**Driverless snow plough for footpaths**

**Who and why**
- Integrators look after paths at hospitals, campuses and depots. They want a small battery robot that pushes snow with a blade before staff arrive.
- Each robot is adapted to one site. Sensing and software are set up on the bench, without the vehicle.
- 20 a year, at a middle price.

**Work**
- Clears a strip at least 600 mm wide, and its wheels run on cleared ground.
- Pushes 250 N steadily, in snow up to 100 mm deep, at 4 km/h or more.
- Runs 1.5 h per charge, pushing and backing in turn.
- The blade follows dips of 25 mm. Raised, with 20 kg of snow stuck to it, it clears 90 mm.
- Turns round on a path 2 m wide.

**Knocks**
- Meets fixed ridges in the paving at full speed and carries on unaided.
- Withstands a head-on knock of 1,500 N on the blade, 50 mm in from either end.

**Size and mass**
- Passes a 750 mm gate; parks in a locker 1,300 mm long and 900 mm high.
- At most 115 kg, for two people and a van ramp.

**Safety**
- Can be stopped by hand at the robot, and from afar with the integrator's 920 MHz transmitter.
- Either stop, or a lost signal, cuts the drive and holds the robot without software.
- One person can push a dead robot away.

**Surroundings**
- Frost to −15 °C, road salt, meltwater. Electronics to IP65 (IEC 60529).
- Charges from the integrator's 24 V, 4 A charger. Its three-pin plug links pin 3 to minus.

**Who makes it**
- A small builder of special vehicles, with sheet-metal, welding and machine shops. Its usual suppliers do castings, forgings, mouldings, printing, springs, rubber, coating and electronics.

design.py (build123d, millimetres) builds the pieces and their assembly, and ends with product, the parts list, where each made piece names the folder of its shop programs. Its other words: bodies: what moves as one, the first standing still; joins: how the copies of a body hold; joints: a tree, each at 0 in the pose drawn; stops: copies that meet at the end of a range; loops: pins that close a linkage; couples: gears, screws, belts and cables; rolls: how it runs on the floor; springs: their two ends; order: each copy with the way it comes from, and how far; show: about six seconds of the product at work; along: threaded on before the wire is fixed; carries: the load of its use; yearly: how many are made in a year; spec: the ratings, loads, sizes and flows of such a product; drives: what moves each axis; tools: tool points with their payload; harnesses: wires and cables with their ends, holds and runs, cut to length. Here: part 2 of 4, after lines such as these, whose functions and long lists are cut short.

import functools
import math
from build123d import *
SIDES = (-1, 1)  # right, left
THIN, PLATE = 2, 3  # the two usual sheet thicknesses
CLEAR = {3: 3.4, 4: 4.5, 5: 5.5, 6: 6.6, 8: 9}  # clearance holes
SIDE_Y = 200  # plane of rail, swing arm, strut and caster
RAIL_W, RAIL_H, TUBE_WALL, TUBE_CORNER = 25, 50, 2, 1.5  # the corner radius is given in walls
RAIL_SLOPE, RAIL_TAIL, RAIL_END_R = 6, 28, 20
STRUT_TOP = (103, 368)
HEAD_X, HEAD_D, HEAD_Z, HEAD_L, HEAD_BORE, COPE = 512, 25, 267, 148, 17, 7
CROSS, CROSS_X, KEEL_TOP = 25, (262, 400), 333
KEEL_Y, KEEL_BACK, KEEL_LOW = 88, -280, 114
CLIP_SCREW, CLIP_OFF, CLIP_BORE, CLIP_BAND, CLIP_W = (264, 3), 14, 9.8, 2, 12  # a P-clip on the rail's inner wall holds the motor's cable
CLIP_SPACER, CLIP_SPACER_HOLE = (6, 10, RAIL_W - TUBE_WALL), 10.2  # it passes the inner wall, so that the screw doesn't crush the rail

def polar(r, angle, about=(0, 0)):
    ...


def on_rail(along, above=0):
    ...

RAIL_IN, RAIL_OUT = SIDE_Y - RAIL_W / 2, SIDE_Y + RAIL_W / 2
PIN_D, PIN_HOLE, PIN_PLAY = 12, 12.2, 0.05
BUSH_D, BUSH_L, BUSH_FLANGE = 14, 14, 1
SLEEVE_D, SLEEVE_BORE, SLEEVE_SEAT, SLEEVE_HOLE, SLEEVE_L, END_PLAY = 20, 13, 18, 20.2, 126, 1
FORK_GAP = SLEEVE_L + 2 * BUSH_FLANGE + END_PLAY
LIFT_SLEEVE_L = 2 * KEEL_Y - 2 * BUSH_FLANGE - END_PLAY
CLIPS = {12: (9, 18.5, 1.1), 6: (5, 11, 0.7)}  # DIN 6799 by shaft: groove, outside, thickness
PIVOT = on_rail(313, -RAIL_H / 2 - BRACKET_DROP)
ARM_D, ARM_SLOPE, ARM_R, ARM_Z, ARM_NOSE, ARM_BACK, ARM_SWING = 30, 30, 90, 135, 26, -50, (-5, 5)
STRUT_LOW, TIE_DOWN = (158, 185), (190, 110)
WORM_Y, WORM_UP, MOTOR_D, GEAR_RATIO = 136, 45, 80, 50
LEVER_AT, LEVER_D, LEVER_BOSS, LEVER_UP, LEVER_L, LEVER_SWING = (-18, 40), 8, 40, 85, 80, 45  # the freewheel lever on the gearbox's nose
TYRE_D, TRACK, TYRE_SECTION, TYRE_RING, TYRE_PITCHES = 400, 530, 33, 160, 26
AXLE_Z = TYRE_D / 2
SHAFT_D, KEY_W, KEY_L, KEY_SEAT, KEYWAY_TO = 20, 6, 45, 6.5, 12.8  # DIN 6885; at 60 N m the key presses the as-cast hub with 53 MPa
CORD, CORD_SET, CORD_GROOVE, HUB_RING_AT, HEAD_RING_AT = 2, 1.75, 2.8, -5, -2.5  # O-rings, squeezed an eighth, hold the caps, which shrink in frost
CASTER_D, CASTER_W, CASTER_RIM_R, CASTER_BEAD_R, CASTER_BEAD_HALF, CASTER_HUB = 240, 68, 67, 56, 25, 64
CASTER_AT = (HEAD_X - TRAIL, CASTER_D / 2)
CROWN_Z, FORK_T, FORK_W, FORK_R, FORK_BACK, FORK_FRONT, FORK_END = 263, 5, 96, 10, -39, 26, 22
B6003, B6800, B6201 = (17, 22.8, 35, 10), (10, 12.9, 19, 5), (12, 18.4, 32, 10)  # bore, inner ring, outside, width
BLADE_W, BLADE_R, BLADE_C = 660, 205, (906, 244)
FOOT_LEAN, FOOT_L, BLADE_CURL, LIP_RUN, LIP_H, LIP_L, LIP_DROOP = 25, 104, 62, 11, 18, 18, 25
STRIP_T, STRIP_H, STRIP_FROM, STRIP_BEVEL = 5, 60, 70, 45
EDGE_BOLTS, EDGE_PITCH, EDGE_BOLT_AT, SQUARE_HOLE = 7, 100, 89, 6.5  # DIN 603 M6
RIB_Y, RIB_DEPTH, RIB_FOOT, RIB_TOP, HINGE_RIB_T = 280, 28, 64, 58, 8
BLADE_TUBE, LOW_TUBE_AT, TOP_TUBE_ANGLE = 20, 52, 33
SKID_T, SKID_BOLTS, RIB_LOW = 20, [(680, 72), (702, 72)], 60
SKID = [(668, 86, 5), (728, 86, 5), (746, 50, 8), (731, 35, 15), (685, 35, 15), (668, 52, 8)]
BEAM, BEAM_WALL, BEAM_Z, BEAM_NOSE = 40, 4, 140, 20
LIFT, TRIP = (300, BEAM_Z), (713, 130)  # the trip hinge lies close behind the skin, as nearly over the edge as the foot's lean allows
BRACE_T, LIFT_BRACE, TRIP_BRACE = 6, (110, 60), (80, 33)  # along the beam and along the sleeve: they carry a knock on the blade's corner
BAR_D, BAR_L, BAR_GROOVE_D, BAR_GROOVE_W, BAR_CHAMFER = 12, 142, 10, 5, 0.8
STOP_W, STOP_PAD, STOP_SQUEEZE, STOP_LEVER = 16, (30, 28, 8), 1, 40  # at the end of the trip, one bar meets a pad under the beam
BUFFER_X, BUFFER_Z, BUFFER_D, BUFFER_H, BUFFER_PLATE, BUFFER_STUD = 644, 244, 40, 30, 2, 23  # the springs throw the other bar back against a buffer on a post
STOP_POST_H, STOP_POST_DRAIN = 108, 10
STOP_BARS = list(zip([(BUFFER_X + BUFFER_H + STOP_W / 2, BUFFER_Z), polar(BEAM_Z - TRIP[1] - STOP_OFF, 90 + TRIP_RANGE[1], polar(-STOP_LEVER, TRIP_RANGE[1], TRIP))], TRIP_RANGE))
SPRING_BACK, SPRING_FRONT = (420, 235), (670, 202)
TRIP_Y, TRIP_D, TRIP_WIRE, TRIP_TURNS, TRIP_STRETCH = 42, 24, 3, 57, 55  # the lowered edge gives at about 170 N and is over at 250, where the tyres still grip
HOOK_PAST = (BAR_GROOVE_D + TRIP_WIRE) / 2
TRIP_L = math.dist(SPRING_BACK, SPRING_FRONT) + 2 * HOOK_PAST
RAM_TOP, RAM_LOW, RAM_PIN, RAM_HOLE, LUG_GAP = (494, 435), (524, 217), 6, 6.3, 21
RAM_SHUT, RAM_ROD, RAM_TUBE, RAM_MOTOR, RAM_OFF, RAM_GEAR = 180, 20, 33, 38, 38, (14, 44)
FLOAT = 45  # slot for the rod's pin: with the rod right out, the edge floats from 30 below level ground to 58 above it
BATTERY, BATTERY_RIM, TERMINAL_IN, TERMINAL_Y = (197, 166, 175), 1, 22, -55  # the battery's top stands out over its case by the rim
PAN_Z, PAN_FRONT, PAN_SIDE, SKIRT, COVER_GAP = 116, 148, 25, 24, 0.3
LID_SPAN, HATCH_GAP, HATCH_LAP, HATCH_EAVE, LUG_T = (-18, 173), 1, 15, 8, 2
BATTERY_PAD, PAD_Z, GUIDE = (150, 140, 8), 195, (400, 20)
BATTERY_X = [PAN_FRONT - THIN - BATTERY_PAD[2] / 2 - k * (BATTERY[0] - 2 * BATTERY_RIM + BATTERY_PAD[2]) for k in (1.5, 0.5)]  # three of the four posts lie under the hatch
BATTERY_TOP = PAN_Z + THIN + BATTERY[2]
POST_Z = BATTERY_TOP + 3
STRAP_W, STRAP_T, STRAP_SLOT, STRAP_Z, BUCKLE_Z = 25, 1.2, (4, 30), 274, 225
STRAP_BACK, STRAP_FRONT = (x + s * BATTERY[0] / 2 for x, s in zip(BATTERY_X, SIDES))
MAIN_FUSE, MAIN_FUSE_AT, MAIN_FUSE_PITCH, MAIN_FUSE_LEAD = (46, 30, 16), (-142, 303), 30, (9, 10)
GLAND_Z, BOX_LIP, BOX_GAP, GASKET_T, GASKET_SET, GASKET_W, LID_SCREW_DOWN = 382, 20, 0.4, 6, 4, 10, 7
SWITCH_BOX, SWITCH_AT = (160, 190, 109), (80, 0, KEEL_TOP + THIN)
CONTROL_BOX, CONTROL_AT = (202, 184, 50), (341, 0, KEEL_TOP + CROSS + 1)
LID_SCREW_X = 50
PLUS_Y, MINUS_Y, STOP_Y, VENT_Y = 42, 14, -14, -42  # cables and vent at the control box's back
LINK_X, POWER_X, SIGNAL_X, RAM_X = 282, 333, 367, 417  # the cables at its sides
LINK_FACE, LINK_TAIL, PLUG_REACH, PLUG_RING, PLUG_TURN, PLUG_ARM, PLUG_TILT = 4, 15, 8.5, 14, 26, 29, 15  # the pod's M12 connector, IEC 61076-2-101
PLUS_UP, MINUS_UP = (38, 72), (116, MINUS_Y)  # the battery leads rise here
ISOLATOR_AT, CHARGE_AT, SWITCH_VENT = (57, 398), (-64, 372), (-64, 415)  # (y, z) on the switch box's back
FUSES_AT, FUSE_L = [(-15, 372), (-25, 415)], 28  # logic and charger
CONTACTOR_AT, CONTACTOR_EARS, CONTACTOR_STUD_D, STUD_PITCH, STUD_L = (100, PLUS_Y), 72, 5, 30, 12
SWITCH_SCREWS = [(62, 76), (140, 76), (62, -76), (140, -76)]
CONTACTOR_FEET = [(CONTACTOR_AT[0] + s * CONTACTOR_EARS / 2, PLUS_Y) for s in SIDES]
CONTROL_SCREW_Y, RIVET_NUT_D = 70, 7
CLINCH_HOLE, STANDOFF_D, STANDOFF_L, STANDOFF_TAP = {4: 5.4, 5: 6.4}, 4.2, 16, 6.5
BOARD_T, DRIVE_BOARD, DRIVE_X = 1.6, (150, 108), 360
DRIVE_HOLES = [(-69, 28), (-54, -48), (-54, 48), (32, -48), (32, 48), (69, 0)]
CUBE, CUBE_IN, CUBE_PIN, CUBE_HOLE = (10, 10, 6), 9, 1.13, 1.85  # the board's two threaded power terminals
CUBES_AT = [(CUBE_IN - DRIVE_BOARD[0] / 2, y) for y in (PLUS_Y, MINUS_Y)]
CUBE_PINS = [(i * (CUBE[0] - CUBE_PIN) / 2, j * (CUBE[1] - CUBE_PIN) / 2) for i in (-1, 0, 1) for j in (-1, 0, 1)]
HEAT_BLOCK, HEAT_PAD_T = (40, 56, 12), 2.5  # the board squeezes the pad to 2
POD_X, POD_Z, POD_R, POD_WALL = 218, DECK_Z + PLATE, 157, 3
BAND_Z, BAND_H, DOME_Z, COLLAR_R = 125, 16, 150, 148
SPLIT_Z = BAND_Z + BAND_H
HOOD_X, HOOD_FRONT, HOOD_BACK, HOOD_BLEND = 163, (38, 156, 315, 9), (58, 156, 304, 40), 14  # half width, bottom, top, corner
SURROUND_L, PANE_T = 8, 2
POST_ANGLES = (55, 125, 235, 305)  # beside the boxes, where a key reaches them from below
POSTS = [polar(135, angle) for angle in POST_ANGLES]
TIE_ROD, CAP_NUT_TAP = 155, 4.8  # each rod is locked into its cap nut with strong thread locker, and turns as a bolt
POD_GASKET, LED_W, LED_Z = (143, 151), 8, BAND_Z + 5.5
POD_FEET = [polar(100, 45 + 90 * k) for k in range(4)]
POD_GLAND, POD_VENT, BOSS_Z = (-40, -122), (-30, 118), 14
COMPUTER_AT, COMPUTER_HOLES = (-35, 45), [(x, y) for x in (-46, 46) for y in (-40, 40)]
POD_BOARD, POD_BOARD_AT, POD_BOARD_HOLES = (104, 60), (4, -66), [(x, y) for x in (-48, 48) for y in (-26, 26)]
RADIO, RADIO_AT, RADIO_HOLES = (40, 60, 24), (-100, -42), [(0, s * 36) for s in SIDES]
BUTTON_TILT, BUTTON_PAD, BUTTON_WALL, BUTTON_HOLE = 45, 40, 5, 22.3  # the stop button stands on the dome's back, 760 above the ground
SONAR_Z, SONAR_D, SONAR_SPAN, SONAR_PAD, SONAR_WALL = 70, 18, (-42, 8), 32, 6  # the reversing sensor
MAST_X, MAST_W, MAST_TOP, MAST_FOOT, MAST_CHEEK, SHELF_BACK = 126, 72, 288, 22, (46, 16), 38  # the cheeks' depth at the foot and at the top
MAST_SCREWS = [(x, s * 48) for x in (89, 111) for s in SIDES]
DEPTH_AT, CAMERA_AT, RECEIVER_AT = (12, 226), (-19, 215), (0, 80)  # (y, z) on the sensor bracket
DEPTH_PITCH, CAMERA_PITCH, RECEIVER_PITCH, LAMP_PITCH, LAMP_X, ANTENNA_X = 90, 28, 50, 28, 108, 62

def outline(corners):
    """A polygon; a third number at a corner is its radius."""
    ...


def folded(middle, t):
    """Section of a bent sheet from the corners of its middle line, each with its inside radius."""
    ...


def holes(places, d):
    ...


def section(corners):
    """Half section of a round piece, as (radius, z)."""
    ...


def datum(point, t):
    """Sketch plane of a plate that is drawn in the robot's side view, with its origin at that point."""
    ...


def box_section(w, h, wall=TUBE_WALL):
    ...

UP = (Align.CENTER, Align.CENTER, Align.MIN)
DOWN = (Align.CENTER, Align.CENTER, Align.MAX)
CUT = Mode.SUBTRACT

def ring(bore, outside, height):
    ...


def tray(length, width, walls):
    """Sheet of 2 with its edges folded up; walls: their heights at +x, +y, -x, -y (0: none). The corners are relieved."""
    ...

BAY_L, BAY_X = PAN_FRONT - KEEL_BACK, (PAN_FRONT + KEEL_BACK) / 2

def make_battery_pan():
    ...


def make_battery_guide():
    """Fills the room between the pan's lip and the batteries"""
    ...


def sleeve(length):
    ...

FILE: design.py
def make_caster_tyre():
    r, half = CASTER_D / 2, CASTER_W / 2
    wall = [(CASTER_BEAD_R, 14), (CASTER_BEAD_R, CASTER_BEAD_HALF), (CASTER_RIM_R + 0.5, CASTER_BEAD_HALF), (CASTER_RIM_R + 2, half - 4), (88, half + 1, 30), (r - 8, half - 3, 14), (r, 11, 30)]
    room = [(72, 20), (88, half - 4, 12), (r - 12, half - 9, 10), (r - 7, 9, 10)]
    with BuildPart() as tyre:
        with BuildSketch(Plane.XZ):
            add(outline([*room[::-1], *wall, *[(c[0], -c[1], *c[2:]) for c in wall[::-1] + room]]))
            with Locations(*[(r - drop, s * z) for drop, z in ((0, 6), (2.5, 17)) for s in SIDES]):  # tread grooves
                Rectangle(5, 2.5, mode=CUT)
        revolve(axis=Axis.Z)
        with PolarLocations(r - 7, 44), Locations(*[Location((0, 0, s * 27), (0, -s * 42, 0)) for s in SIDES]):  # shoulder sipes
            Box(6, 3, 17, mode=CUT)
    return tyre.part


# ---------------------------------------------------------------- blade and push frame
def on_curve(angle, behind=0):
    """A point behind the blade's face, so many degrees above its hollow."""
    return polar(BLADE_R + behind, 180 - angle, BLADE_C)


def on_foot(down, behind=0):
    return polar(down, FOOT_LEAN - 90, on_curve(-FOOT_LEAN, behind))


EDGE_Y = [(k - (EDGE_BOLTS - 1) / 2) * EDGE_PITCH for k in range(EDGE_BOLTS)]
FOOT_TUBE, TOP_TUBE = on_foot(LOW_TUBE_AT, THIN + BLADE_TUBE / 2), on_curve(TOP_TUBE_ANGLE, THIN + BLADE_TUBE / 2)
HINGE_OUT = FORK_GAP / 2 + PLATE
HINGE_IN = HINGE_OUT - HINGE_RIB_T
TRIP_SLEEVE_L = 2 * HINGE_IN - 2 * BUSH_FLANGE - END_PLAY
FOOT_TUBE_L = RIB_Y - PLATE / 2 - HINGE_OUT


def make_blade_skin():
    mid, turn = THIN / 2, (BLADE_CURL + FOOT_LEAN) / 2
    knee = polar((BLADE_R + mid) / math.cos(math.radians(turn)), 180 - BLADE_CURL + turn, BLADE_C)
    neck = polar(LIP_RUN, 90 - BLADE_CURL, on_curve(BLADE_CURL, mid))
    crest = polar(LIP_H, 90, neck)
    x, z = on_foot(EDGE_BOLT_AT)
    with BuildPart() as skin:
        with BuildSketch(datum(TRIP, BLADE_W)):
            add(folded([on_foot(FOOT_L, mid), (*knee, BLADE_R), (*neck, THIN), (*crest, THIN), polar(LIP_L, -LIP_DROOP, crest)], THIN))
        extrude(amount=BLADE_W)
        with Locations(*[Location((x - TRIP[0], z - TRIP[1], y), (0, 0, FOOT_LEAN)) for y in EDGE_Y]):
            Box(4 * THIN, SQUARE_HOLE, SQUARE_HOLE, mode=CUT)
    return skin.part


def make_wear_strip():
    """The face lies on z = 0, the bevelled edge along x."""
    with BuildPart() as strip:
        extrude(Plane.YZ * outline([(0, 0), (STRIP_H, 0), (STRIP_H, STRIP_T), (STRIP_T - 1, STRIP_T), (0, 1)]), BLADE_W / 2, both=True)
        with Locations(*[(y, STRIP_FROM + STRIP_H - EDGE_BOLT_AT) for y in EDGE_Y]):
            Box(SQUARE_HOLE, SQUARE_HOLE, STRIP_T, align=UP, mode=CUT)
    return strip.part


def rib_sketch(back):
    """What lies between the skin and a back edge, given from the top down."""
    with BuildSketch() as sketch:
        add(outline([on_foot(RIB_FOOT, THIN), on_foot(0, THIN), BLADE_C, on_curve(RIB_TOP, THIN + 8), *back]))
        add(holes([BLADE_C], 2 * (BLADE_R + THIN)), mode=CUT)
    return sketch.sketch


def make_end_rib():
    deep = THIN + RIB_DEPTH
    knee = polar((BLADE_R + deep) / math.cos(math.radians(32)), 180 + FOOT_LEAN - 32, BLADE_C)
    with BuildPart() as rib:
        extrude(datum(TRIP, PLATE) * rib_sketch([(*on_curve(45, deep + 1), 20), (*knee, BLADE_R + deep), (*on_foot(RIB_FOOT, deep), 5)]), PLATE, dir=(0, 0, 1))
    return rib.part


def make_hinge_rib():
    x, z = SPRING_FRONT
    clear = THIN + STRIP_T + 2  # of the wear strip
    back = [(*on_curve(38, 40), 40), (x - 8, 270, 60), (x - 17, z, 40), (SKID_BOLTS[0][0] - 12, RIB_LOW, 10), (740, RIB_LOW, 8), (*on_foot(EDGE_BOLT_AT, clear), 5), on_foot(RIB_FOOT, clear)]
    with BuildPart() as rib:
        with BuildSketch(datum(TRIP, HINGE_RIB_T)):
            add(rib_sketch(back))
            with Locations(Location(polar(2, -TOP_TUBE_ANGLE, TOP_TUBE), -TOP_TUBE_ANGLE)):
                Rectangle(BLADE_TUBE + 4.2, BLADE_TUBE + 0.2, mode=CUT)
            with Locations(*[Location(place, turn) for place, turn in STOP_BARS]):
                Rectangle(STOP_W + 0.3, STOP_W + 0.3, mode=CUT)
            add(holes([TRIP, SPRING_FRONT], PIN_HOLE), mode=CUT)
            add(holes(SKID_BOLTS, CLEAR[6]), mode=CUT)
        extrude(amount=HINGE_RIB_T)
    return rib.part


def make_blade_tube():
    with BuildPart() as tube:
        extrude(box_section(BLADE_TUBE, BLADE_TUBE), RIB_Y - PLATE / 2, both=True)
    return tube.part


def make_foot_tube():
    """From hinge rib to end rib: between the hinge ribs, the beam swings in as the blade trips"""
    with BuildPart() as tube:
        extrude(box_section(BLADE_TUBE, BLADE_TUBE), FOOT_TUBE_L / 2, both=True)
    return tube.part


def make_skid_shoe():
    with BuildPart() as shoe:
        with BuildSketch(datum(SKID_BOLTS[0], SKID_T)):
            add(outline(SKID))
            add(holes(SKID_BOLTS, CLEAR[6]), mode=CUT)
        extrude(amount=SKID_T)
    return shoe.part


BEAM_END = TRIP[0] - SLEEVE_D / 2 - LIFT[0]  # it butts on the trip hinge's sleeve


def make_push_beam():
    with BuildPart() as beam:
        extrude(Plane.YZ.offset(-BEAM_NOSE) * box_section(BEAM, BEAM, BEAM_WALL), BEAM_NOSE + BEAM_END)
        extrude(Plane.XZ * holes([(0, 0)], SLEEVE_HOLE), BEAM, both=True, mode=CUT)
    return beam.part


def make_trip_sleeve():
    return sleeve(TRIP_SLEEVE_L)


def brace(along, across):
    """In the corner between beam (x) and sleeve (y); the notch clears their seam"""
    toe, notch = 6, 5
    with BuildPart() as plate:
        extrude(outline([(notch, 0), (along, 0), (along, toe), (toe, across), (0, across), (0, notch)]), BRACE_T / 2, both=True)
    return plate.part


def make_lift_brace():
    return brace(*LIFT_BRACE)


def make_trip_brace():
    return brace(*TRIP_BRACE)


def make_lift_lug():
    """The blade hangs on the rod's pin by the top of the slot"""
    foot, (x0, z0), (x1, z1) = BEAM_Z + BEAM / 2, SPRING_BACK, RAM_LOW
    way = (Vector(*RAM_LOW) - Vector(*RAM_TOP)).normalized()
    with BuildPart() as lug:
        with BuildSketch(datum(RAM_LOW, PLATE)):
            add(outline([(x0 - 20, foot), (x1 + 36, foot), (x1 + 12, z1 + 13, 10), (x1 - 13, z1 + 13, 10), ((x0 + x1) / 2, foot + 25, 25), (x0 + 10, z0 + 16, 15), (x0 - 16, z0 + 16, 15)]))
            add(holes([SPRING_BACK], PIN_HOLE), mode=CUT)
            SlotCenterPoint(Vector(*RAM_LOW) + way * (FLOAT / 2), RAM_LOW, RAM_HOLE, mode=CUT)
        extrude(amount=PLATE)
    return lug.part


def make_stop_bar():
    with BuildPart() as bar:
        Box(STOP_W, STOP_W, 2 * HINGE_OUT)
    return bar.part


def make_stop_pad():
    with BuildPart() as pad:
        Box(*STOP_PAD, align=UP)
    return pad.part


BUFFER_UP = BUFFER_Z - BEAM_Z - BEAM / 2


def make_stop_post():
    """The buffer's stud passes the front wall; a socket reaches its nut through the back wall, where meltwater leaves too"""
    with BuildPart() as post:
        extrude(box_section(BEAM, BEAM, BEAM_WALL), STOP_POST_H)
        extrude(Plane.YZ * holes([(0, BUFFER_UP)], CLEAR[8]), BEAM, mode=CUT)
        extrude(Plane.YZ * holes([(0, BUFFER_UP)], SLEEVE_HOLE), -BEAM, mode=CUT)
        extrude(Plane.YZ * holes([(0, STOP_POST_DRAIN)], CLEAR[8]), -BEAM, mode=CUT)
    return post.part


def make_buffer_stud():
    with BuildPart() as stud:
        Cylinder(BUFFER_D / 2, BUFFER_PLATE, align=UP)
        revolve(section([*shank(8, BUFFER_STUD), (0, 0)]), Axis.Z)
    return stud.part


def make_buffer_rubber():
    with BuildPart() as rubber:
        with Locations((0, 0, BUFFER_PLATE)):
            Cylinder(BUFFER_D / 2, BUFFER_H - BUFFER_PLATE, align=UP)
        fillet(rubber.edges().group_by(Axis.Z)[-1], 2)
    return rubber.part


HOOK_BAR_L = 2 * TRIP_Y + 24


def hook_bar(length):
    with BuildPart() as bar:
        Cylinder(BAR_D / 2, length)
        chamfer(bar.edges().filter_by(GeomType.CIRCLE), BAR_CHAMFER)
        with Locations(*[(0, 0, s * TRIP_Y - BAR_GROOVE_W / 2) for s in SIDES]):  # the springs' hooks lie here
            add(ring(BAR_GROOVE_D, BAR_D + 1, BAR_GROOVE_W), mode=CUT)
    return bar.part


def make_rear_spring_bar():
    return hook_bar(HOOK_BAR_L)


def make_front_spring_bar():
    return hook_bar(BAR_L)


def make_trip_spring():
    r = (TRIP_D - TRIP_WIRE) / 2
    with BuildPart() as spring:
        with Locations((0, 0, 1.5 * r)):
            add(ring(TRIP_D - 2 * TRIP_WIRE, TRIP_D, TRIP_L - 3 * r))
        with Locations((0, 0, r), (0, 0, TRIP_L - r)):
            Torus(r, TRIP_WIRE / 2, rotation=(90, 0, 0))
        Box(2 * TRIP_D, 2 * TRIP_D, TRIP_L, align=UP, mode=Mode.INTERSECT)
    return spring.part


RAM_LEAD = (-34, 0, 3)


def make_actuator_housing():
    low, high = RAM_GEAR
    top = RAM_SHUT - 17
    with BuildPart() as housing:
        with BuildSketch(Plane.XY.offset(low)):
            SlotCenterPoint((-RAM_OFF / 2, 0), (0, 0), 44)
        extrude(amount=high - low)
        fillet(housing.edges().filter_by(Plane.XY), 2.5)
        extrude(Plane.XZ * outline([(-10, low), (-10, -10, 9.5), (10, -10, 9.5), (10, low)]), RAM_ROD / 2, both=True)
        Cylinder(3.2, 2 * RAM_ROD, rotation=(90, 0, 0), mode=CUT)
        with Locations(RAM_LEAD):
            Cylinder(5, 12, align=UP)
        r, bore = RAM_TUBE / 2, RAM_ROD / 2 + 0.15
        revolve(section([(bore, high), (r, high), (r, top - 14), (r + 1.5, top - 14), (r + 1.5, top), (bore, top)]), Axis.Z)
    return housing.part


def make_actuator_motor():
    with BuildPart() as motor:
        with Locations((-RAM_OFF, 0, RAM_GEAR[1])):
            Cylinder(RAM_MOTOR / 2, 58, align=UP)
        fillet(motor.edges().group_by(Axis.Z)[-1], 3)
    return motor.part


def make_actuator_rod():
    with BuildPart() as rod:
        with Locations((0, 0, RAM_ROD / 2)):
            Cylinder(RAM_ROD / 2, RAM_SHUT + RAM_ROD / 2 - RAM_GEAR[1], align=DOWN)
        chamfer(rod.edges().group_by(Axis.Z)[-1], 2)
        Cylinder(3.2, 2 * RAM_ROD, rotation=(90, 0, 0), mode=CUT)
    return rod.part


# ---------------------------------------------------------------- boxes and boards
X, Y, Z = Vector(1, 0, 0), Vector(0, 1, 0), Vector(0, 0, 1)
SWITCH_BACK, SWITCH_FRONT = (SWITCH_AT[0] + s * SWITCH_BOX[0] / 2 for s in SIDES)
SWITCH_FLOOR = SWITCH_AT[2] + THIN
CONTROL_BACK, CONTROL_SIDE = CONTROL_AT[0] - CONTROL_BOX[0] / 2, CONTROL_BOX[1] / 2
# Each gland: where it seats, and the way its dome points
SWITCH_GLANDS = [(Vector(*p, SWITCH_FLOOR), Z) for p in (PLUS_UP, MINUS_UP)] + [(Vector(SWITCH_FRONT, y, GLAND_Z), X) for y in (PLUS_Y, MINUS_Y, STOP_Y)]
CONTROL_GLANDS = ([(Vector(CONTROL_BACK, y, GLAND_Z), -X) for y in (PLUS_Y, MINUS_Y, STOP_Y)]
                  + [(Vector(SIGNAL_X, s * CONTROL_SIDE, GLAND_Z), Y * s) for s in SIDES] + [(Vector(RAM_X, CONTROL_SIDE, GLAND_Z), Y)])
POWER_GLANDS = [(Vector(POWER_X, s * CONTROL_SIDE, GLAND_Z), Y * s) for s in SIDES]
SMALL_GLANDS = SWITCH_GLANDS + CONTROL_GLANDS + [(Vector(POD_X + POD_GLAND[0], POD_GLAND[1], POD_Z), -Z)]
VENTS = [(Vector(POD_X + POD_VENT[0], POD_VENT[1], POD_Z), -Z), (Vector(SWITCH_BACK, *SWITCH_VENT), -X), (Vector(CONTROL_BACK, VENT_Y, GLAND_Z), -X)]
LINK_SEAT = (Vector(LINK_X, -CONTROL_SIDE, GLAND_Z), -Y)
CONTROL_SCREWS = [(x, s * CONTROL_SCREW_Y) for x in CROSS_X for s in SIDES]
STANDOFFS = [(DRIVE_X + x, y) for x, y in DRIVE_HOLES]


def folded_box(size, centre, openings):
    """An open box; openings: (place on the robot, axis, diameter)."""
    length, width, height = size
    with BuildPart() as box:
        add(tray(length, width, (height,) * 4))
        extrude(Plane.XZ * holes([(s * LID_SCREW_X, height - LID_SCREW_DOWN) for s in SIDES], CLINCH_HOLE[4]), width, both=True, mode=CUT)
        for place, way, d in openings:
            with Locations(Plane(origin=Vector(place) - Vector(centre), z_dir=way)):
                Cylinder(d / 2, 3 * THIN, mode=CUT)
    return box.part


def make_switch_box():
    panel = [((SWITCH_BACK, *p), X, d) for p, d in ((ISOLATOR_AT, 22.3), *[(p, 12.2) for p in (*FUSES_AT, SWITCH_VENT)], (CHARGE_AT, 16.2))]
    floor = [((*p, SWITCH_FLOOR), Z, d) for places, d in ((SWITCH_SCREWS, CLEAR[5]), (CONTACTOR_FEET, CONTACTOR_STUD_D)) for p in places]
    return folded_box(SWITCH_BOX, SWITCH_AT, [(*g, 12.2) for g in SWITCH_GLANDS] + panel + floor)


def make_control_box():
    floor = [((*p, CONTROL_AT[2]), Z, d) for places, d in ((CONTROL_SCREWS, CLEAR[5]), (STANDOFFS, STANDOFF_D)) for p in places]
    return folded_box(CONTROL_BOX, CONTROL_AT, [(*g, 12.2) for g in (*CONTROL_GLANDS, VENTS[2])] + [(*g, 16.2) for g in (*POWER_GLANDS, LINK_SEAT)] + floor)


def box_lid(size):
    """Drawn upside down; the screws spring its long lips onto the box's sides."""
    with BuildPart() as lid:
        add(tray(size[0] + 2 * (THIN + BOX_GAP), size[1] + 2 * (THIN + BOX_GAP), (BOX_LIP - 6, BOX_LIP) * 2))
        extrude(Plane.XZ * holes([(s * LID_SCREW_X, THIN + GASKET_SET + LID_SCREW_DOWN) for s in SIDES], CLEAR[4]), size[1], both=True, mode=CUT)
    return lid.part


def make_switch_box_lid():
    return box_lid(SWITCH_BOX)


def make_control_box_lid():
    return box_lid(CONTROL_BOX)


def gasket(size):
    """It fills the lid from lip to lip; the box's rim sinks a third into it"""
    with BuildPart() as part:
        with BuildSketch():
            RectangleRounded(size[0] + 2 * BOX_GAP, size[1] + 2 * BOX_GAP, 1)
            RectangleRounded(size[0] - 2 * GASKET_W, size[1] - 2 * GASKET_W, 4, mode=CUT)
        extrude(amount=GASKET_T)
    return part.part


def make_switch_box_gasket():
    return gasket(SWITCH_BOX)


def make_control_box_gasket():
    return gasket(CONTROL_BOX)


def corner_bead(size):
    """Sealant in a folded corner: it shuts the gap between the walls and the bend relief"""
    with BuildPart() as bead:
        extrude(Plane.XY.offset(1) * outline([(1, 1), (9, 1), (9, THIN), (THIN, 9), (1, 9)]), size[2] - 1, dir=Z)
        with Locations((size[0] / 2, size[1] / 2)):
            add(tray(*size[:2], (size[2],) * 4), mode=CUT)
    return bead.part


def bare_board(size, places):
    with BuildPart() as board:
        with BuildSketch():
            Rectangle(*size)
            add(holes(places, 3.2), mode=CUT)
        extrude(amount=BOARD_T)
    return board.part


def make_drive_board():
    with BuildPart() as board:
        add(bare_board(DRIVE_BOARD, DRIVE_HOLES))
        extrude(holes([(x + u, y + v) for x, y in CUBES_AT for u, v in CUBE_PINS], CUBE_HOLE), BOARD_T, mode=CUT)
    return board.part


def make_pod_board():
    return bare_board(POD_BOARD, POD_BOARD_HOLES)


def make_heat_block():
    """Leads the bridges' heat into the floor of the box"""
    with BuildPart() as block:
        Box(*HEAT_BLOCK, align=UP)
    return block.part


def make_thermal_pad():
    with BuildPart() as pad:
        Box(*HEAT_BLOCK[:2], HEAT_PAD_T, align=UP)
    return pad.part


# ---------------------------------------------------------------- pod
def hood_section(x, inset=0):
    """Across the hood at x: round below, square with soft corners above."""
    half, low, high, corner = (a + (b - a) * x / HOOD_X for a, b in zip(HOOD_BACK, HOOD_FRONT))
    half, low, high, corner = half - inset, low + inset, high - inset, max(corner - inset, 2)
    return outline([(-half, low, half - 1), (half, low, half - 1), (half, high, corner), (-half, high, corner)])


def dome_body(inset, front):
    r = POD_R - inset
    with BuildPart() as dome:
        with BuildSketch(Plane.XZ.rotated((0, 0, 180))):
            with BuildLine():
                Polyline((0, DOME_Z + r), (0, 0), (r, 0), (r, DOME_Z))
                CenterArc((0, DOME_Z), r, 0, 90)
            make_face()
        drum = revolve(axis=Axis.Z)
        hood = loft([Plane.YZ.offset(x) * hood_section(x, inset) for x in (5, HOOD_X + 20)], ruled=True)
        if not inset:
            fillet(new_edges(drum, hood, combined=dome.part), HOOD_BLEND)
        split(bisect_by=Plane.YZ.offset(front), keep=Keep.BOTTOM)
    return dome.part


BUTTON_SEAT = Location((0, 0, DOME_Z), (0, -BUTTON_TILT, 90)) * Pos(0, 0, POD_R + 0.5)
SONAR_SEAT = Location((-POD_R - 1, 0, SONAR_Z), (0, -90, 0))


def make_pod_dome():
    inner = POD_R - POD_WALL
    with BuildPart() as dome:
        add(dome_body(0, HOOD_X))
        fillet(dome.faces().sort_by(Axis.X)[-1].edges(), 2)
        split(bisect_by=Plane.XY.offset(SPLIT_Z))
        add(dome_body(POD_WALL, HOOD_X - SURROUND_L), mode=CUT)
        extrude(Plane.YZ.offset(HOOD_X) * hood_section(HOOD_X, POD_WALL + 0.5), SURROUND_L + 1, dir=-X, mode=CUT)
        with Locations((0, 0, SPLIT_Z)):  # flange for the gasket, and a lip inside the light band
            add(ring(2 * POD_GASKET[0], 2 * inner + 2, POD_WALL))
        with Locations((0, 0, SPLIT_Z - 2)):
            add(ring(2 * inner - 4.6, 2 * inner - 0.6, 2))
        with BuildSketch(Plane.XY.offset(SPLIT_Z)):  # lugs for the inserts
            with Locations(*[Location(polar(141, angle), angle) for angle in POST_ANGLES]):
                RectangleRounded(28, 14, 3)
        extrude(amount=12)
        extrude(Plane.XY.offset(SPLIT_Z) * holes(POSTS, 5), 10, mode=CUT)
        with Locations(BUTTON_SEAT):
            Cylinder(BUTTON_PAD / 2, BUTTON_WALL, align=DOWN)
            Cylinder(BUTTON_HOLE / 2, BUTTON_WALL, align=DOWN, mode=CUT)
    return dome.part


COMPUTER_SCREWS = [(COMPUTER_AT[0] + x, COMPUTER_AT[1] + y) for x, y in COMPUTER_HOLES]
POD_BOARD_SCREWS = [(POD_BOARD_AT[0] + x, POD_BOARD_AT[1] + y) for x, y in POD_BOARD_HOLES]
RADIO_SCREWS = [(RADIO_AT[0] + x, RADIO_AT[1] + y) for x, y in RADIO_HOLES]


def make_pod_base():
    inner, collar = POD_R - POD_WALL, COLLAR_R - POD_WALL
    with BuildPart() as base:
        revolve(section([(0, 0), (POD_R, 0, 2), (POD_R, BAND_Z), (inner - 0.3, BAND_Z), (inner - 0.3, BAND_Z + 2), (inner - 2.3, BAND_Z + 2), (inner - 2.3, BAND_Z), (COLLAR_R, BAND_Z), (COLLAR_R, SPLIT_Z - GASKET_SET),
                         (collar, SPLIT_Z - GASKET_SET), (collar, BAND_Z - POD_WALL), (inner, BAND_Z - 2 * POD_WALL), (inner, POD_WALL, 2), (0, POD_WALL)]), Axis.Z)
        # Posts lead the dome's tie rods from under the deck to their inserts; bosses on the floor and the wall
        extrude(holes(POSTS, 13), SPLIT_Z)
        extrude(holes(POSTS, CLEAR[5]), SPLIT_Z, mode=CUT)
        with Locations(SONAR_SEAT):
            Cylinder(SONAR_PAD / 2, SONAR_WALL, align=DOWN)
            Cylinder(SONAR_D / 2 + 0.2, SONAR_WALL, align=DOWN, mode=CUT)
        extrude(holes(POD_FEET, 13), 12)
        extrude(holes(POD_FEET, 6), 10, mode=CUT)
        for places, boss, hole in ((COMPUTER_SCREWS + POD_BOARD_SCREWS + RADIO_SCREWS, 7.5, 2.3), (MAST_SCREWS, 16, 5)):
            extrude(holes(places, boss), BOSS_Z)
            extrude(Plane.XY.offset(POD_WALL) * holes(places, hole), BOSS_Z, mode=CUT)
        extrude(holes([POD_GLAND, POD_VENT], 12.4), POD_WALL, mode=CUT)
        extrude(Plane.XY.offset(THIN) * holes([POD_GLAND, POD_VENT], 28), POD_WALL, mode=CUT)
        with Locations((0, -COLLAR_R, LED_Z)):  # the light strip's lead is potted in here
            Cylinder(2.5, 2 * POD_WALL + 1, rotation=(90, 0, 0), mode=CUT)
    return base.part


def make_pod_gasket():
    return ring(*(2 * r for r in POD_GASKET), GASKET_T)


BAND_SEAM = 0.2  # degrees left open at the back


def make_light_band():
    with BuildPart() as band:
        revolve(Rot(0, 0, 180 + BAND_SEAM / 2) * section([(POD_R - POD_WALL, 0), (POD_R, 0), (POD_R, BAND_H), (POD_R - POD_WALL, BAND_H)]), Axis.Z, 360 - BAND_SEAM)
    return band.part


def make_window_surround():
    """Its face lies on z = 0; the pane sits in a rebate, the work lamp shines through the header."""
    with BuildPart() as surround:
        extrude(hood_section(HOOD_X, POD_WALL + 0.6), SURROUND_L, dir=-Z)
        extrude(hood_section(HOOD_X, POD_WALL + 2), PANE_T, dir=-Z, mode=CUT)
        with BuildSketch():
            add(hood_section(HOOD_X, POD_WALL + 4))
            with Locations((0, MAST_TOP + 20)):
                Rectangle(MAST_W, 38, mode=CUT)
            with Locations((0, MAST_TOP + 11)):
                SlotOverall(42, 8)
        extrude(amount=-SURROUND_L, mode=CUT)
    return surround.part


def make_window_pane():
    with BuildPart() as pane:
        extrude(hood_section(HOOD_X, POD_WALL + 2.2), PANE_T, dir=-Z)
    return pane.part


def pair(place, pitch):
    return [(place[0], place[1] + s * pitch / 2) for s in SIDES]


SENSOR_SCREWS = pair(DEPTH_AT, DEPTH_PITCH) + pair(CAMERA_AT, CAMERA_PITCH)
RECEIVER_SCREWS, LAMP_SCREWS = pair(RECEIVER_AT, RECEIVER_PITCH), pair((LAMP_X, 0), LAMP_PITCH)


def make_sensor_bracket():
    """A channel with tapered cheeks, two feet and a shelf"""
    x, y, bend, heel = MAST_X - THIN / 2, (MAST_W - THIN) / 2, 2 * THIN, MAST_X - MAST_CHEEK[0]
    sole, low, high, shelf = BOSS_Z + THIN / 2, BOSS_Z + bend + THIN, MAST_TOP - bend - THIN, MAST_TOP - THIN / 2
    with BuildPart() as bracket:
        extrude(Plane.XY.offset(low) * folded([(heel, -y), (x, -y, THIN), (x, y, THIN), (heel, y)], THIN), high - low, dir=Z)
        extrude(Plane.XZ * outline([(heel, low + 10), (MAST_X - MAST_CHEEK[1], high), (heel, high)]), MAST_W, both=True, mode=CUT)
        extrude(Plane.XZ * folded([(x, high), (x, shelf, THIN), (SHELF_BACK, shelf)], THIN), MAST_W / 2 - bend, both=True)
        for s in SIDES:
            extrude(Plane.YZ.offset(heel) * folded([(s * y, low), (s * y, sole, THIN), (s * (y + MAST_FOOT), sole)], THIN), MAST_CHEEK[0] - bend - THIN, dir=X)
        with BuildSketch(Plane.YZ.offset(MAST_X)):
            add(holes(SENSOR_SCREWS + RECEIVER_SCREWS, CLEAR[3]))
            add(holes([DEPTH_AT, CAMERA_AT], 17))
        extrude(amount=-THIN, mode=CUT)
        with BuildSketch(Plane.XY.offset(MAST_TOP)):
            add(holes(LAMP_SCREWS, CLEAR[3]))
            add(holes([(LAMP_X, 0)], 11))  # the lamp's lead
        extrude(amount=-THIN, mode=CUT)
        extrude(Plane.XY.offset(BOSS_Z) * holes(MAST_SCREWS, CLEAR[4]), THIN, mode=CUT)
    return bracket.part


# ---------------------------------------------------------------- bought electrics
def make_light_strip():
    return ring(2 * COLLAR_R, 2 * COLLAR_R + 4, LED_W)


def make_depth_camera():
    with BuildPart() as camera:
        with BuildSketch():
            SlotOverall(116, 29, rotation=90)
        extrude(amount=26)
        fillet(camera.edges().group_by(Axis.Z)[-1], 3)
        extrude(Plane.XY.offset(26) * holes([(0, y) for y in (-44, -12, 14, 44)], 10), -1, mode=CUT)
        extrude(holes(pair((0, 0), DEPTH_PITCH), 3), 8, mode=CUT)
        Box(9, 3.4, 7, align=UP, mode=CUT)  # USB-C socket
    return camera.part


def make_camera():
    with BuildPart() as camera:
        with BuildSketch():
            RectangleRounded(22, 38, 4)
        extrude(amount=13)
        revolve(section([(0, 13), (7, 13), (7, 19), (9, 19), (9, 26), (7, 26), (6, 24.5), (0, 25.5)]), Axis.Z)
        extrude(holes(pair((0, 0), CAMERA_PITCH), 3), 8, mode=CUT)
        Box(9, 3.4, 7, align=UP, mode=CUT)  # USB-C socket
    return camera.part

def make_work_lamp():
    with BuildPart() as lamp:
        extrude(Plane.YZ.offset(-8) * outline([(-21, 0, 2), (21, 0, 2), (21, 16, 5), (-21, 16, 5)]), 52, dir=X)
        extrude(holes(pair((0, 0), LAMP_PITCH), 3), 8, mode=CUT)
    return lamp.part


ANTENNA_R, ANTENNA_H, RECEIVER = 20, 10, (50, 70, 18)


def make_antenna():
    with BuildPart() as antenna:
        revolve(section([(0, 0), (ANTENNA_R, 0), (ANTENNA_R, ANTENNA_H, 3), (0, ANTENNA_H)]), Axis.Z)
    return antenna.part


def make_receiver():
    with BuildPart() as receiver:
        Box(*RECEIVER, align=UP)
        fillet(receiver.edges().filter_by(Axis.Y), 3)
        with Locations((0, RECEIVER[1] / 2, RECEIVER[2] / 2)):
            Cylinder(3.2, 8, rotation=(90, 0, 0))  # SMA socket
        with Locations((0, -15, RECEIVER[2])):
            Box(9, 3.4, 7, align=DOWN, mode=CUT)  # USB-C socket
        extrude(holes(pair((0, 0), RECEIVER_PITCH), 3), 8, mode=CUT)
    return receiver.part


def make_stop_radio():
    """With its stub aerial"""
    with BuildPart() as radio:
        with BuildSketch():
            SlotCenterPoint((0, 0), RADIO_HOLES[0], 12)
            add(holes(RADIO_HOLES, 3.2), mode=CUT)
        extrude(amount=THIN)
        with BuildSketch():
            RectangleRounded(*RADIO[:2], 4)
        extrude(amount=RADIO[2])
        with Locations((-8, -18, RADIO[2])):
            Cone(5, 3.5, 82, align=UP)
    return radio.part


def make_reversing_sensor():
    back, front = SONAR_SPAN
    with BuildPart() as sensor:
        revolve(section([(0, back), (SONAR_D / 2, back), (SONAR_D / 2, front), (7, front), (7, front - 0.5), (0, front - 0.5)]), Axis.Z)
    return sensor.part


COMPUTER, USB_Y, USB_Z, HEADER_AT = (80, 100, 28), (-30, -5, 20), 14, (15, -42)


def make_computer():
    with BuildPart() as computer:
        with BuildSketch():
            RectangleRounded(100, 88, 4)
            add(holes(COMPUTER_HOLES, 3.2), mode=CUT)
        extrude(amount=THIN)
        Box(*COMPUTER, align=UP)
        with Locations((0, 8, COMPUTER[2])), GridLocations(8, 0, 10, 1):
            Box(2.5, 76, 8, align=UP)
        with Locations(*[(COMPUTER[0] / 2, y, USB_Z) for y in USB_Y]):
            Box(24, 12.6, 5.2, mode=CUT)  # USB-A sockets
        with Locations((*HEADER_AT, COMPUTER[2])):
            Box(28, 6, 7, align=UP)  # JST XH header
    return computer.part


def make_battery():
    posts = [(s * (BATTERY[0] / 2 - TERMINAL_IN), TERMINAL_Y) for s in SIDES]
    with BuildPart() as battery:
        with BuildSketch():
            RectangleRounded(BATTERY[0] - 2 * BATTERY_RIM, BATTERY[1] - 2 * BATTERY_RIM, 6)
        extrude(amount=BATTERY[2] - 22)
        with BuildSketch(Plane.XY.offset(BATTERY[2])):
            RectangleRounded(*BATTERY[:2], 7)
        extrude(amount=-22)
        extrude(Plane.XY.offset(BATTERY[2]) * holes(posts, 16), POST_Z - BATTERY_TOP)
        extrude(Plane.XY.offset(BATTERY[2] - 9) * holes(posts, 6), 20, mode=CUT)
        with Locations(*[(x, 15, BATTERY[2]) for x, _ in posts]):  # moulded grips
            Box(22, 85, 18, align=DOWN, mode=CUT)
    return battery.part


def make_battery_strap():
    """Over both batteries, through the pan's front wall and back under its floor"""
    inside = outline([(STRAP_BACK, PAN_Z), (PAN_FRONT, PAN_Z, 2 * THIN), (PAN_FRONT, STRAP_Z), (STRAP_FRONT, STRAP_Z, 2), (STRAP_FRONT, BATTERY_TOP), (STRAP_BACK, BATTERY_TOP)])
    with BuildPart() as strap:
        with BuildSketch(Plane.XZ):
            add(inside)
            offset(amount=STRAP_T)
            add(inside, mode=CUT)
        extrude(amount=STRAP_W / 2, both=True)
    return strap.part


def make_strap_buckle():
    with BuildPart() as buckle:
        extrude(Plane.YZ * outline([(-21, 0, 2), (21, 0, 2), (21, 6, 2), (-8, 14, 6), (-21, 12, 4)]), STRAP_W / 2 + 3, both=True)
        with Locations((0, -17, 3)):
            Box(STRAP_W + 1, 8, 12, align=UP, mode=CUT)
    return buckle.part


def make_terminal_boot():
    """Pushed onto the bolt's head; the lead leaves along x. The post's top is z = 0"""
    low, head = BATTERY_TOP - POST_Z, LUG_T + WASHER["spring"][2]
    flats, high = HEX[6][:2]
    with BuildPart() as boot:
        revolve(section([(9, low), (11, low), (11, head + high + 3, 3), (0, head + high + 3), (0, head), (9, head)]), Axis.Z)
        with BuildSketch(Plane.XY.offset(head)):
            RegularPolygon(flats / 2 - 0.1, 6, major_radius=False, rotation=30)
        extrude(amount=high, mode=CUT)
        with Locations((11, 0, low)):
            Box(9, 12, 10, align=UP, mode=CUT)
    return boot.part


MAIN_FUSE_NUTS = [(s * MAIN_FUSE_PITCH / 2, 0) for s in SIDES]


def make_main_fuse():
    """In its holder, under the cap; the back lies on z = 0"""
    length, height, thick = MAIN_FUSE
    with BuildPart() as fuse:
        with BuildSketch():
            with Locations((0, MAIN_FUSE_LEAD[0])):
                RectangleRounded(length, height, 4)
        extrude(amount=thick)
        fillet(fuse.edges().group_by(Axis.Z)[-1], 2)
        extrude(holes(MAIN_FUSE_NUTS, 4), 8, mode=CUT)
    return fuse.part


def make_board_terminal():
    with BuildPart() as cube:
        Box(*CUBE, align=UP)
        Cylinder(2.5, CUBE[2], align=UP, mode=CUT)
        with Locations(*filter(any, CUBE_PINS)):
            Box(CUBE_PIN, CUBE_PIN, 2.5, align=DOWN)
    return cube.part


def make_link_socket():
    floor = LINK_FACE - PLUG_REACH - 0.5
    with BuildPart() as socket:
        revolve(section([(0, -LINK_TAIL), (8, -LINK_TAIL), (8, 0), (10, 0), (10, LINK_FACE), (6, LINK_FACE), (6, floor), (4.2, floor), (4.2, LINK_FACE - 0.5), (0, LINK_FACE - 0.5)]), Axis.Z)
    return socket.part


def make_link_plug():
    r = 9.5
    with BuildPart() as plug:
        with BuildLine(Plane.XZ):
            FilletPolyline((0, PLUG_RING), (0, PLUG_TURN), (PLUG_ARM, PLUG_TURN), radius=r + 1)
        with BuildSketch(Plane.XY.offset(PLUG_RING)):
            Circle(r)
        sweep()
        add(ring(8.7, 10, PLUG_RING))
    return plug.part


def make_link_plug_ring():
    with BuildPart() as grip:
        revolve(section([(5.1, 0), (6, 0), (6, PLUG_REACH), (10, PLUG_REACH), (10, PLUG_RING), (5.1, PLUG_RING)]), Axis.Z)
    return grip.part


CONTACTOR_H = GLAND_Z - SWITCH_FLOOR - 3


def make_contactor():
    with BuildPart() as contactor:
        with BuildSketch():
            SlotCenterToCenter(CONTACTOR_EARS, 14)
            add(holes([(s * CONTACTOR_EARS / 2, 0) for s in SIDES], CLEAR[5]), mode=CUT)
        extrude(amount=PLATE)
        with BuildSketch():
            RectangleRounded(48, 34, 5)
        extrude(amount=CONTACTOR_H - 4)
        studs = [(s * STUD_PITCH / 2, 0) for s in SIDES]
        extrude(holes(studs, 12), CONTACTOR_H)
        extrude(holes(studs, 6), CONTACTOR_H + STUD_L)
    return contactor.part


def make_isolator_body():
    """The panel's face is z = 0; the body lies behind it"""
    face = PLUS_UP[0] - SWITCH_BACK - 3
    studs = [(s * STUD_PITCH / 2, 14) for s in SIDES]
    with BuildPart() as body:
        with BuildSketch(Plane.XY.offset(-THIN)):
            RectangleRounded(50, 50, 6)
        extrude(amount=THIN + 5 - face)
        extrude(Plane.XY.offset(5 - face) * holes(studs, 12), -5)
        extrude(Plane.XY.offset(-face) * holes(studs, 6), -STUD_L)
        with Locations((0, 0, -THIN)):
            add(ring(10.2, 22, 12))
    return body.part


def make_isolator_knob():
    with BuildPart() as knob:
        revolve(section([(0, -THIN), (5, -THIN), (5, 10.2), (10.5, 10.2), (10.5, 16), (0, 16)]), Axis.Z)
        extrude(Plane.YZ * outline([(-20, 14), (20, 14), (20, 30, 5), (-20, 30, 5)]), 3.5, both=True)
    return knob.part


def make_stop_body():
    with BuildPart() as body:
        revolve(section([(0, -18), (9, -18), (9, -13), (11, -13), (11, 0), (14.75, 0), (14.75, 11, 1.2), (9.15, 11), (9.15, 5), (0, 5)]), Axis.Z)
    return body.part


def make_stop_head():
    with BuildPart() as head:
        revolve(section([(0, 10), (9, 10), (9, 20), (20, 20, 1.5), (20, 39, 9.5), (0, 39)]), Axis.Z)
    return head.part


def make_stop_contacts():
    with BuildPart() as contacts:
        with Locations((0, 0, -13)):
            Box(29.5, 29.5, 6, align=DOWN)
            Cylinder(9, 5, align=DOWN, mode=CUT)
        with Locations((0, 0, -19)):
            Box(38, 9.7, 28, align=DOWN)
        with Locations(*[(s * 19, 0, -39) for s in SIDES]):
            Box(12, 4.5, 4.5, mode=CUT)
    return contacts.part


def make_fuse_holder():
    with BuildPart() as holder:
        revolve(section([(0, -FUSE_L), (5, -FUSE_L), (5, -10), (6, -10), (6, 0), (8, 0), (8, 3), (7, 3), (7, 13, 1.5), (0, 13)]), Axis.Z)
    return holder.part


def make_charge_socket():
    """With its dust cap on"""
    with BuildPart() as socket:
        revolve(section([(0, -14), (6, -14), (6, -9), (8, -9), (8, 0), (9.5, 0), (9.5, 2), (9, 2), (9, 11, 2), (0, 11)]), Axis.Z)
    return socket.part


# ---------------------------------------------------------------- standard parts
HEX = {5: (8, 3.5, 4.7, 6.2), 6: (10, 4, 5.2, 7), 8: (13, 5.3, 6.8, 9.2), 12: (18, 7.5, 10.8, 14.4)}  # across flats, head, nut, lock nut


def hexagon(flats, height):
    r, c = flats / 2, 0.06 * flats
    with BuildPart() as part:
        with BuildSketch():
            RegularPolygon(r, 6, major_radius=False)
        extrude(amount=height)
        revolve(section([(0, 0), (r - 0.1, 0), (1.17 * r, c), (1.17 * r, height - c), (r - 0.1, height), (0, height)]), Axis.Z, mode=Mode.INTERSECT)
    return part.part


def shank(d, length):
    c = min(0.12 * d, 0.6)
    return [(0, -length), (d / 2 - c, -length), (d / 2, c - length), (d / 2, 0)]


def make_hex_bolt(d, length):
    with BuildPart() as bolt:
        add(hexagon(*HEX[d][:2]))
        revolve(section([*shank(d, length), (0, 0)]), Axis.Z)
    return bolt.part


def make_lock_nut(d):
    flats, _, high, top = HEX[d]
    with BuildPart() as nut:
        add(hexagon(flats, high))
        with Locations((0, 0, high)):
            Cone(0.47 * flats, 0.4 * flats, top - high, align=UP)
        Cylinder(d / 2, top, align=UP, mode=CUT)
    return nut.part


def socket_screw(d, length, head, key):
    with BuildPart() as screw:
        top = head[-1][1]
        revolve(section([*shank(d, length), *head, (0, top)]), Axis.Z)
        with BuildSketch(Plane.XY.offset(top)):
            RegularPolygon(key / 2, 6, major_radius=False)
        extrude(amount=-0.55 * top, mode=CUT)
    return screw.part


def make_cap_screw(d, length):
    r, key = {3: (2.75, 2.5), 4: (3.5, 3), 5: (4.25, 4), 8: (6.5, 6)}[d]
    return socket_screw(d, length, [(r, 0), (r, 0.9 * d), (0.9 * r, d)], key)


def make_button_screw(d, length):
    r, high = 0.95 * d, 0.55 * d
    return socket_screw(d, length, [(r, 0), (r, 0.2 * high), (0.78 * r, 0.68 * high), (0.42 * r, high)], 0.6 * d)


def make_tie_rod():
    with BuildPart() as rod:
        revolve(section([*shank(4, TIE_ROD), (0, 0)]), Axis.Z)
    return rod.part


def make_cap_nut():
    with BuildPart() as nut:
        add(hexagon(7, 3.2))
        revolve(section([(0, 0), (3.3, 0), (3.3, 8, 3.2), (0, 8)]), Axis.Z)
        Cylinder(2, CAP_NUT_TAP, align=UP, mode=CUT)
    return nut.part


def make_tapping_screw():
    with BuildPart() as screw:
        revolve(section([(0, -9.5), (0.3, -9.5), (1.45, -7.2), (1.45, 0), (2.75, 0), (2.75, 1.4), (1.8, 2.4), (0, 2.4)]), Axis.Z)
        with Locations((0, 0, 2.4)), PolarLocations(0, 2, angular_range=180):
            Box(3, 0.7, 1.3, align=DOWN, mode=CUT)
    return screw.part


def make_carriage_bolt():
    with BuildPart() as bolt:
        with BuildSketch(Plane.XZ):
            with BuildLine():
                Polyline((0, 3.5), *shank(6, 20)[:3], (3, -5), (2.7, -5), (2.7, 0), (8, 0))
                RadiusArc((8, 0), (0, 3.5), -11)
            make_face()
        revolve(axis=Axis.Z)
        Box(6, 6, 4, align=DOWN)
    return bolt.part


def make_e_clip(shaft):
    groove, outside, thick = CLIPS[shaft]
    with BuildPart() as clip:
        add(ring(groove, outside, thick))
        extrude(outline([(0, -0.41 * groove), (outside, -0.5 * groove), (outside, 0.5 * groove), (0, 0.41 * groove)]), thick, mode=CUT)
    return clip.part


def flanged(bore, body, length, flange, thick):
    """A bush or nut whose flange stands on z = 0."""
    with BuildPart() as part:
        revolve(section([(bore / 2, -length), (body / 2, -length), (body / 2, 0), (flange / 2, 0), (flange / 2, thick), (bore / 2, thick)]), Axis.Z)
    return part.part


def make_insert(d):
    with BuildPart() as insert:
        Cylinder((d + 1) / 2, 8, align=DOWN)
        Cylinder(d / 2, 8, align=DOWN, mode=CUT)
    return insert.part


def make_blind_nut():
    with BuildPart() as nut:
        revolve(section([(2, -0.9), (CLINCH_HOLE[4] / 2, -0.9), (CLINCH_HOLE[4] / 2, 0), (4, 0), (4, 2.7), (2.6, 2.7), (2.6, 11.2), (0, 11.2), (0, 7), (2, 7)]), Axis.Z)
    return nut.part


def make_standoff():
    with BuildPart() as standoff:
        Cylinder(STANDOFF_D / 2, STANDOFF_L, align=UP)
        with Locations((0, 0, STANDOFF_L)):
            Cylinder(1.5, STANDOFF_TAP, align=DOWN, mode=CUT)
    return standoff.part


def make_clinch_stud():
    with BuildPart() as stud:
        revolve(section([(r, -z) for r, z in shank(CONTACTOR_STUD_D, STUD_L)] + [(0, 0)]), Axis.Z)
    return stud.part


def make_o_ring(bore):
    with BuildPart() as seal:
        Torus((bore + CORD) / 2, CORD / 2)
    return seal.part


def make_vent():
    with BuildPart() as vent:
        add(hexagon(17, 7))
        revolve(section([*shank(12, 8), (0, 0)]), Axis.Z)
        with Locations((0, 0, 4)):
            Cylinder(3.5, 12, align=DOWN, mode=CUT)
    return vent.part


def make_tube_plug():
    r, bore = ARM_D / 2, ARM_D / 2 - TUBE_WALL
    with BuildPart() as plug:
        revolve(section([(0, 0), (bore - 2.8, 0), (bore - 2.8, -13), (bore - 1.2, -13), (bore - 1.2, 0), (r, 0), (r, 4, 1.6), (0, 4)]), Axis.Z)
        with Locations(*[(0, 0, -2.8 * k) for k in range(1, 5)]):  # its ribs, as the tube bends them down
            add(ring(2 * bore - 4, 2 * bore, 0.9))
    return plug.part


def make_cable_clip():
    """Its tab lies on z = 0 round the screw"""
    r = CLIP_BORE / 2 + CLIP_BAND
    with BuildPart() as clip:
        with BuildSketch(Plane.XZ):
            add(outline([(-CLIP_OFF, 0), (CLIP_W / 2, 0), (CLIP_W / 2, CLIP_BAND), (-CLIP_OFF, CLIP_BAND)]))
            with Locations((-CLIP_OFF, r)):
                Circle(r)
                Circle(CLIP_BORE / 2, mode=CUT)
        extrude(amount=CLIP_W / 2, both=True)
        Cylinder(CLEAR[5] / 2, CLIP_BAND, align=UP, mode=CUT)
    return clip.part


def make_clip_spacer():
    return ring(*CLIP_SPACER)


def make_key():
    with BuildPart() as key:
        with BuildSketch():
            SlotOverall(KEY_L, KEY_W)
        extrude(amount=KEY_W)
    return key.part


def make_gland(d, flats, high, bore):
    with BuildPart() as gland:
        revolve(section([(0, -7), (d / 2, -7), (d / 2, 0), (flats / 2, 0), (flats / 2, 1), (d / 2, 1), (d / 2, high - 6), (flats / 2 - 0.3, high - 6), (flats / 2 - 0.3, high, 3.5), (0, high)]), Axis.Z)
        with Locations((0, 0, 1)):
            add(hexagon(flats, 4))
        with Locations((0, 0, 8)):
            add(hexagon(flats, high - 13))
        Cylinder(bore / 2, 3 * high, mode=CUT)
    return gland.part


def make_panel_nut(d, flats, thick):
    with BuildPart() as nut:
        add(hexagon(flats, thick))
        Cylinder(d / 2, thick, align=UP, mode=CUT)
    return nut.part


def inner_ring(bearing):
    return ring(bearing[0], bearing[1], bearing[3])


def outer_ring(bearing):
    return ring(bearing[1] + 0.6, bearing[2], bearing[3])


# ---------------------------------------------------------------- places
def at(origin, z=Z, x=None):
    return Location(Plane(origin=origin, x_dir=(X if abs(z.X) < 0.1 else Y) if x is None else x, z_dir=z))


def xyz(point, y=0):
    return Vector(point[0], y, point[1])


def upright(point, y=0):
    """For what is drawn in the side view."""
    return at(xyz(point, y), -Y)


def both(points, *ys, inward=False):
    """Right side first, then left; the piece's z points away from the robot's middle."""
    return [at(xyz(p, s * y), Y * (-s if inward else s)) for s in SIDES for p in points for y in ys]


def toward(a, b, y=0):
    way = (xyz(b) - xyz(a)).normalized()
    return at(xyz(a, y), way, Y.cross(way))


def up(z):
    return Pos(0, 0, z)


def axis_of(place):
    return place.z_axis.direction


def lid_screws(size, centre, out, inward=False):
    return both([(centre[0] + s * LID_SCREW_X, centre[2] + size[2] - LID_SCREW_DOWN) for s in SIDES], size[1] / 2 + out, inward=inward)


def box_corners(size, centre):
    return [Pos(centre) * Location((sx * size[0] / 2, sy * size[1] / 2), 90 * k) for k, (sx, sy) in enumerate([(-1, -1), (1, -1), (1, 1), (-1, 1)])]


def on_mast(place, x, way):
    return POD * at((x, *place), way, Z.cross(way))


def on_panel(place):
    return at((SWITCH_BACK, *place), -X, -Y)


FLIP = Rot(180, 0, 0)
KEEL_OUT = KEEL_Y + PLATE
SLEEVE_Y, BRACKET_Y = KEEL_OUT + FORK_GAP / 2, KEEL_OUT + FORK_GAP + PLATE
GUSSET_OUT, LUG_OUT = ARM_D / 2 + PLATE, LUG_GAP / 2 + PLATE
RAILS = [Location(xyz(STRUT_TOP, s * SIDE_Y), (0, RAIL_SLOPE, 0)) for s in SIDES]
STRUTS = [toward(STRUT_LOW, STRUT_TOP, s * SIDE_Y) for s in SIDES]
OUTPUTS, WHEELS = both([(0, AXLE_Z)], WORM_Y), both([(0, AXLE_Z)], TRACK / 2)
MOTORS = [at((0, s * WORM_Y, AXLE_Z + WORM_UP), X, Z) for s in SIDES]
LEVERS = [Pos(LEVER_AT[0], s * (WORM_Y + LEVER_AT[1]), AXLE_Z + LEVER_BOSS) for s in SIDES]
CABLE_CLIPS = both([on_rail(*CLIP_SCREW)], RAIL_IN, inward=True)
CROWNS = [Pos(HEAD_X, s * SIDE_Y, CROWN_Z) for s in SIDES]
CASTERS = both([CASTER_AT], SIDE_Y)
CASTER_BEARINGS = [c * up(z) for c in CASTERS for z in (-CASTER_HUB / 2, CASTER_HUB / 2 - B6201[3])]
ARM_WAY = xyz(polar(1, ARM_SLOPE))
ARM_ENDS = [at(xyz(p, s * SIDE_Y), way) for s in SIDES for p, way in ((polar(ARM_NOSE, ARM_SLOPE, PIVOT), ARM_WAY), ((ARM_BACK, ARM_Z), -X))]
BUSHES = ([at(xyz(PIVOT, s * SLEEVE_Y + e * SLEEVE_L / 2), Y * e) for s in SIDES for e in SIDES] + both([LIFT], LIFT_SLEEVE_L / 2) + both([TRIP], TRIP_SLEEVE_L / 2))
PIVOT_PINS = both([PIVOT], BRACKET_Y, inward=True) + [at(xyz(TRIP, -HINGE_OUT), Y)]
LIFT_PIN = at(xyz(LIFT, -KEEL_OUT), Y)
RAM_PINS = [at(xyz(p, -LUG_OUT), Y) for p in (RAM_TOP, RAM_LOW)]
RAM = toward(RAM_TOP, RAM_LOW)
TRIP_SPRINGS = [toward(SPRING_BACK, SPRING_FRONT, s * TRIP_Y) * up(-HOOK_PAST) for s in SIDES]
BUFFER = at((BUFFER_X, 0, BUFFER_Z), X)
FACE = xyz(polar(1, FOOT_LEAN))  # the blade's foot looks this way
BOXES = [(SWITCH_BOX, SWITCH_AT), (CONTROL_BOX, CONTROL_AT)]
LIDS = [Pos(centre) * up(size[2] + GASKET_SET + THIN) * FLIP for size, centre in BOXES]
POD = Pos(POD_X, 0, POD_Z)
BUTTON, SONAR = POD * BUTTON_SEAT, POD * SONAR_SEAT
LINK_SOCKET = at(*LINK_SEAT, xyz(polar(1, 180 - PLUG_TILT)))
LINK_PLUG = LINK_SOCKET * up(LINK_FACE - PLUG_REACH)
CUBES = [Pos(DRIVE_X + x, y, CONTROL_AT[2] + STANDOFF_L + BOARD_T) for x, y in CUBES_AT]
FUSE_ON_KEEL = at(xyz(MAIN_FUSE_AT, -KEEL_Y), Y, -X)
TERMINALS = [Vector(x + s * (BATTERY[0] / 2 - TERMINAL_IN), TERMINAL_Y, POST_Z) for x in BATTERY_X for s in SIDES]  # link, plus, minus, link
ISOLATOR_STUDS = [Vector(PLUS_UP[0] - 3, ISOLATOR_AT[0] - s * STUD_PITCH / 2, ISOLATOR_AT[1] + 14) for s in SIDES]
CONTACTOR_STUDS = [Vector(CONTACTOR_AT[0] + s * STUD_PITCH / 2, PLUS_Y, SWITCH_FLOOR + CONTACTOR_H) for s in SIDES]
WASHER = {4: (4.3, 9, 0.8), 6: (6.4, 12, 1.6), 8: (8.4, 16, 1.6), 12: (13, 24, 2.5), "large": (13, 37, 3), "nylon": (5.3, 10, 1), "spring": (6.1, 11.8, 1.6), "small spring": (5.1, 9.2, 1.2)}
ON_TERMINALS = [at(p, Z, out) * up(LUG_T) for p, out in zip(TERMINALS, (X, Y, Y, -X))]  # x: the way the lead leaves
ON_SWITCH_FLOOR, ON_CONTROL_FLOOR = [Pos(*p, SWITCH_FLOOR) for p in SWITCH_SCREWS], [Pos(*p, CONTROL_AT[2] + THIN) for p in CONTROL_SCREWS]
HEAD_CAPS = [Pos(HEAD_X, s * SIDE_Y, HEAD_Z + HEAD_L) for s in SIDES]

if __name__ == "__main__":
    def copies(piece, places):
        return [place * piece for place in places]

    m6_nut, m8_nut, m12_nut, m6_washer = make_lock_nut(6), make_lock_nut(8), make_lock_nut(12), ring(*WASHER[6])
    m5_clinch = flanged(5, CLINCH_HOLE[5], 0.9, 8.7, 2)
    assembly = Compound(children=[
        Pos(BAY_X, 0, PAN_Z) * make_battery_pan(),  # Battery pan-1
        *copies(make_battery_guide(), both([(BAY_X, PAN_Z + PAN_SIDE - GUIDE[1] / 2)], KEEL_Y - THIN, inward=True)),  # Battery guide
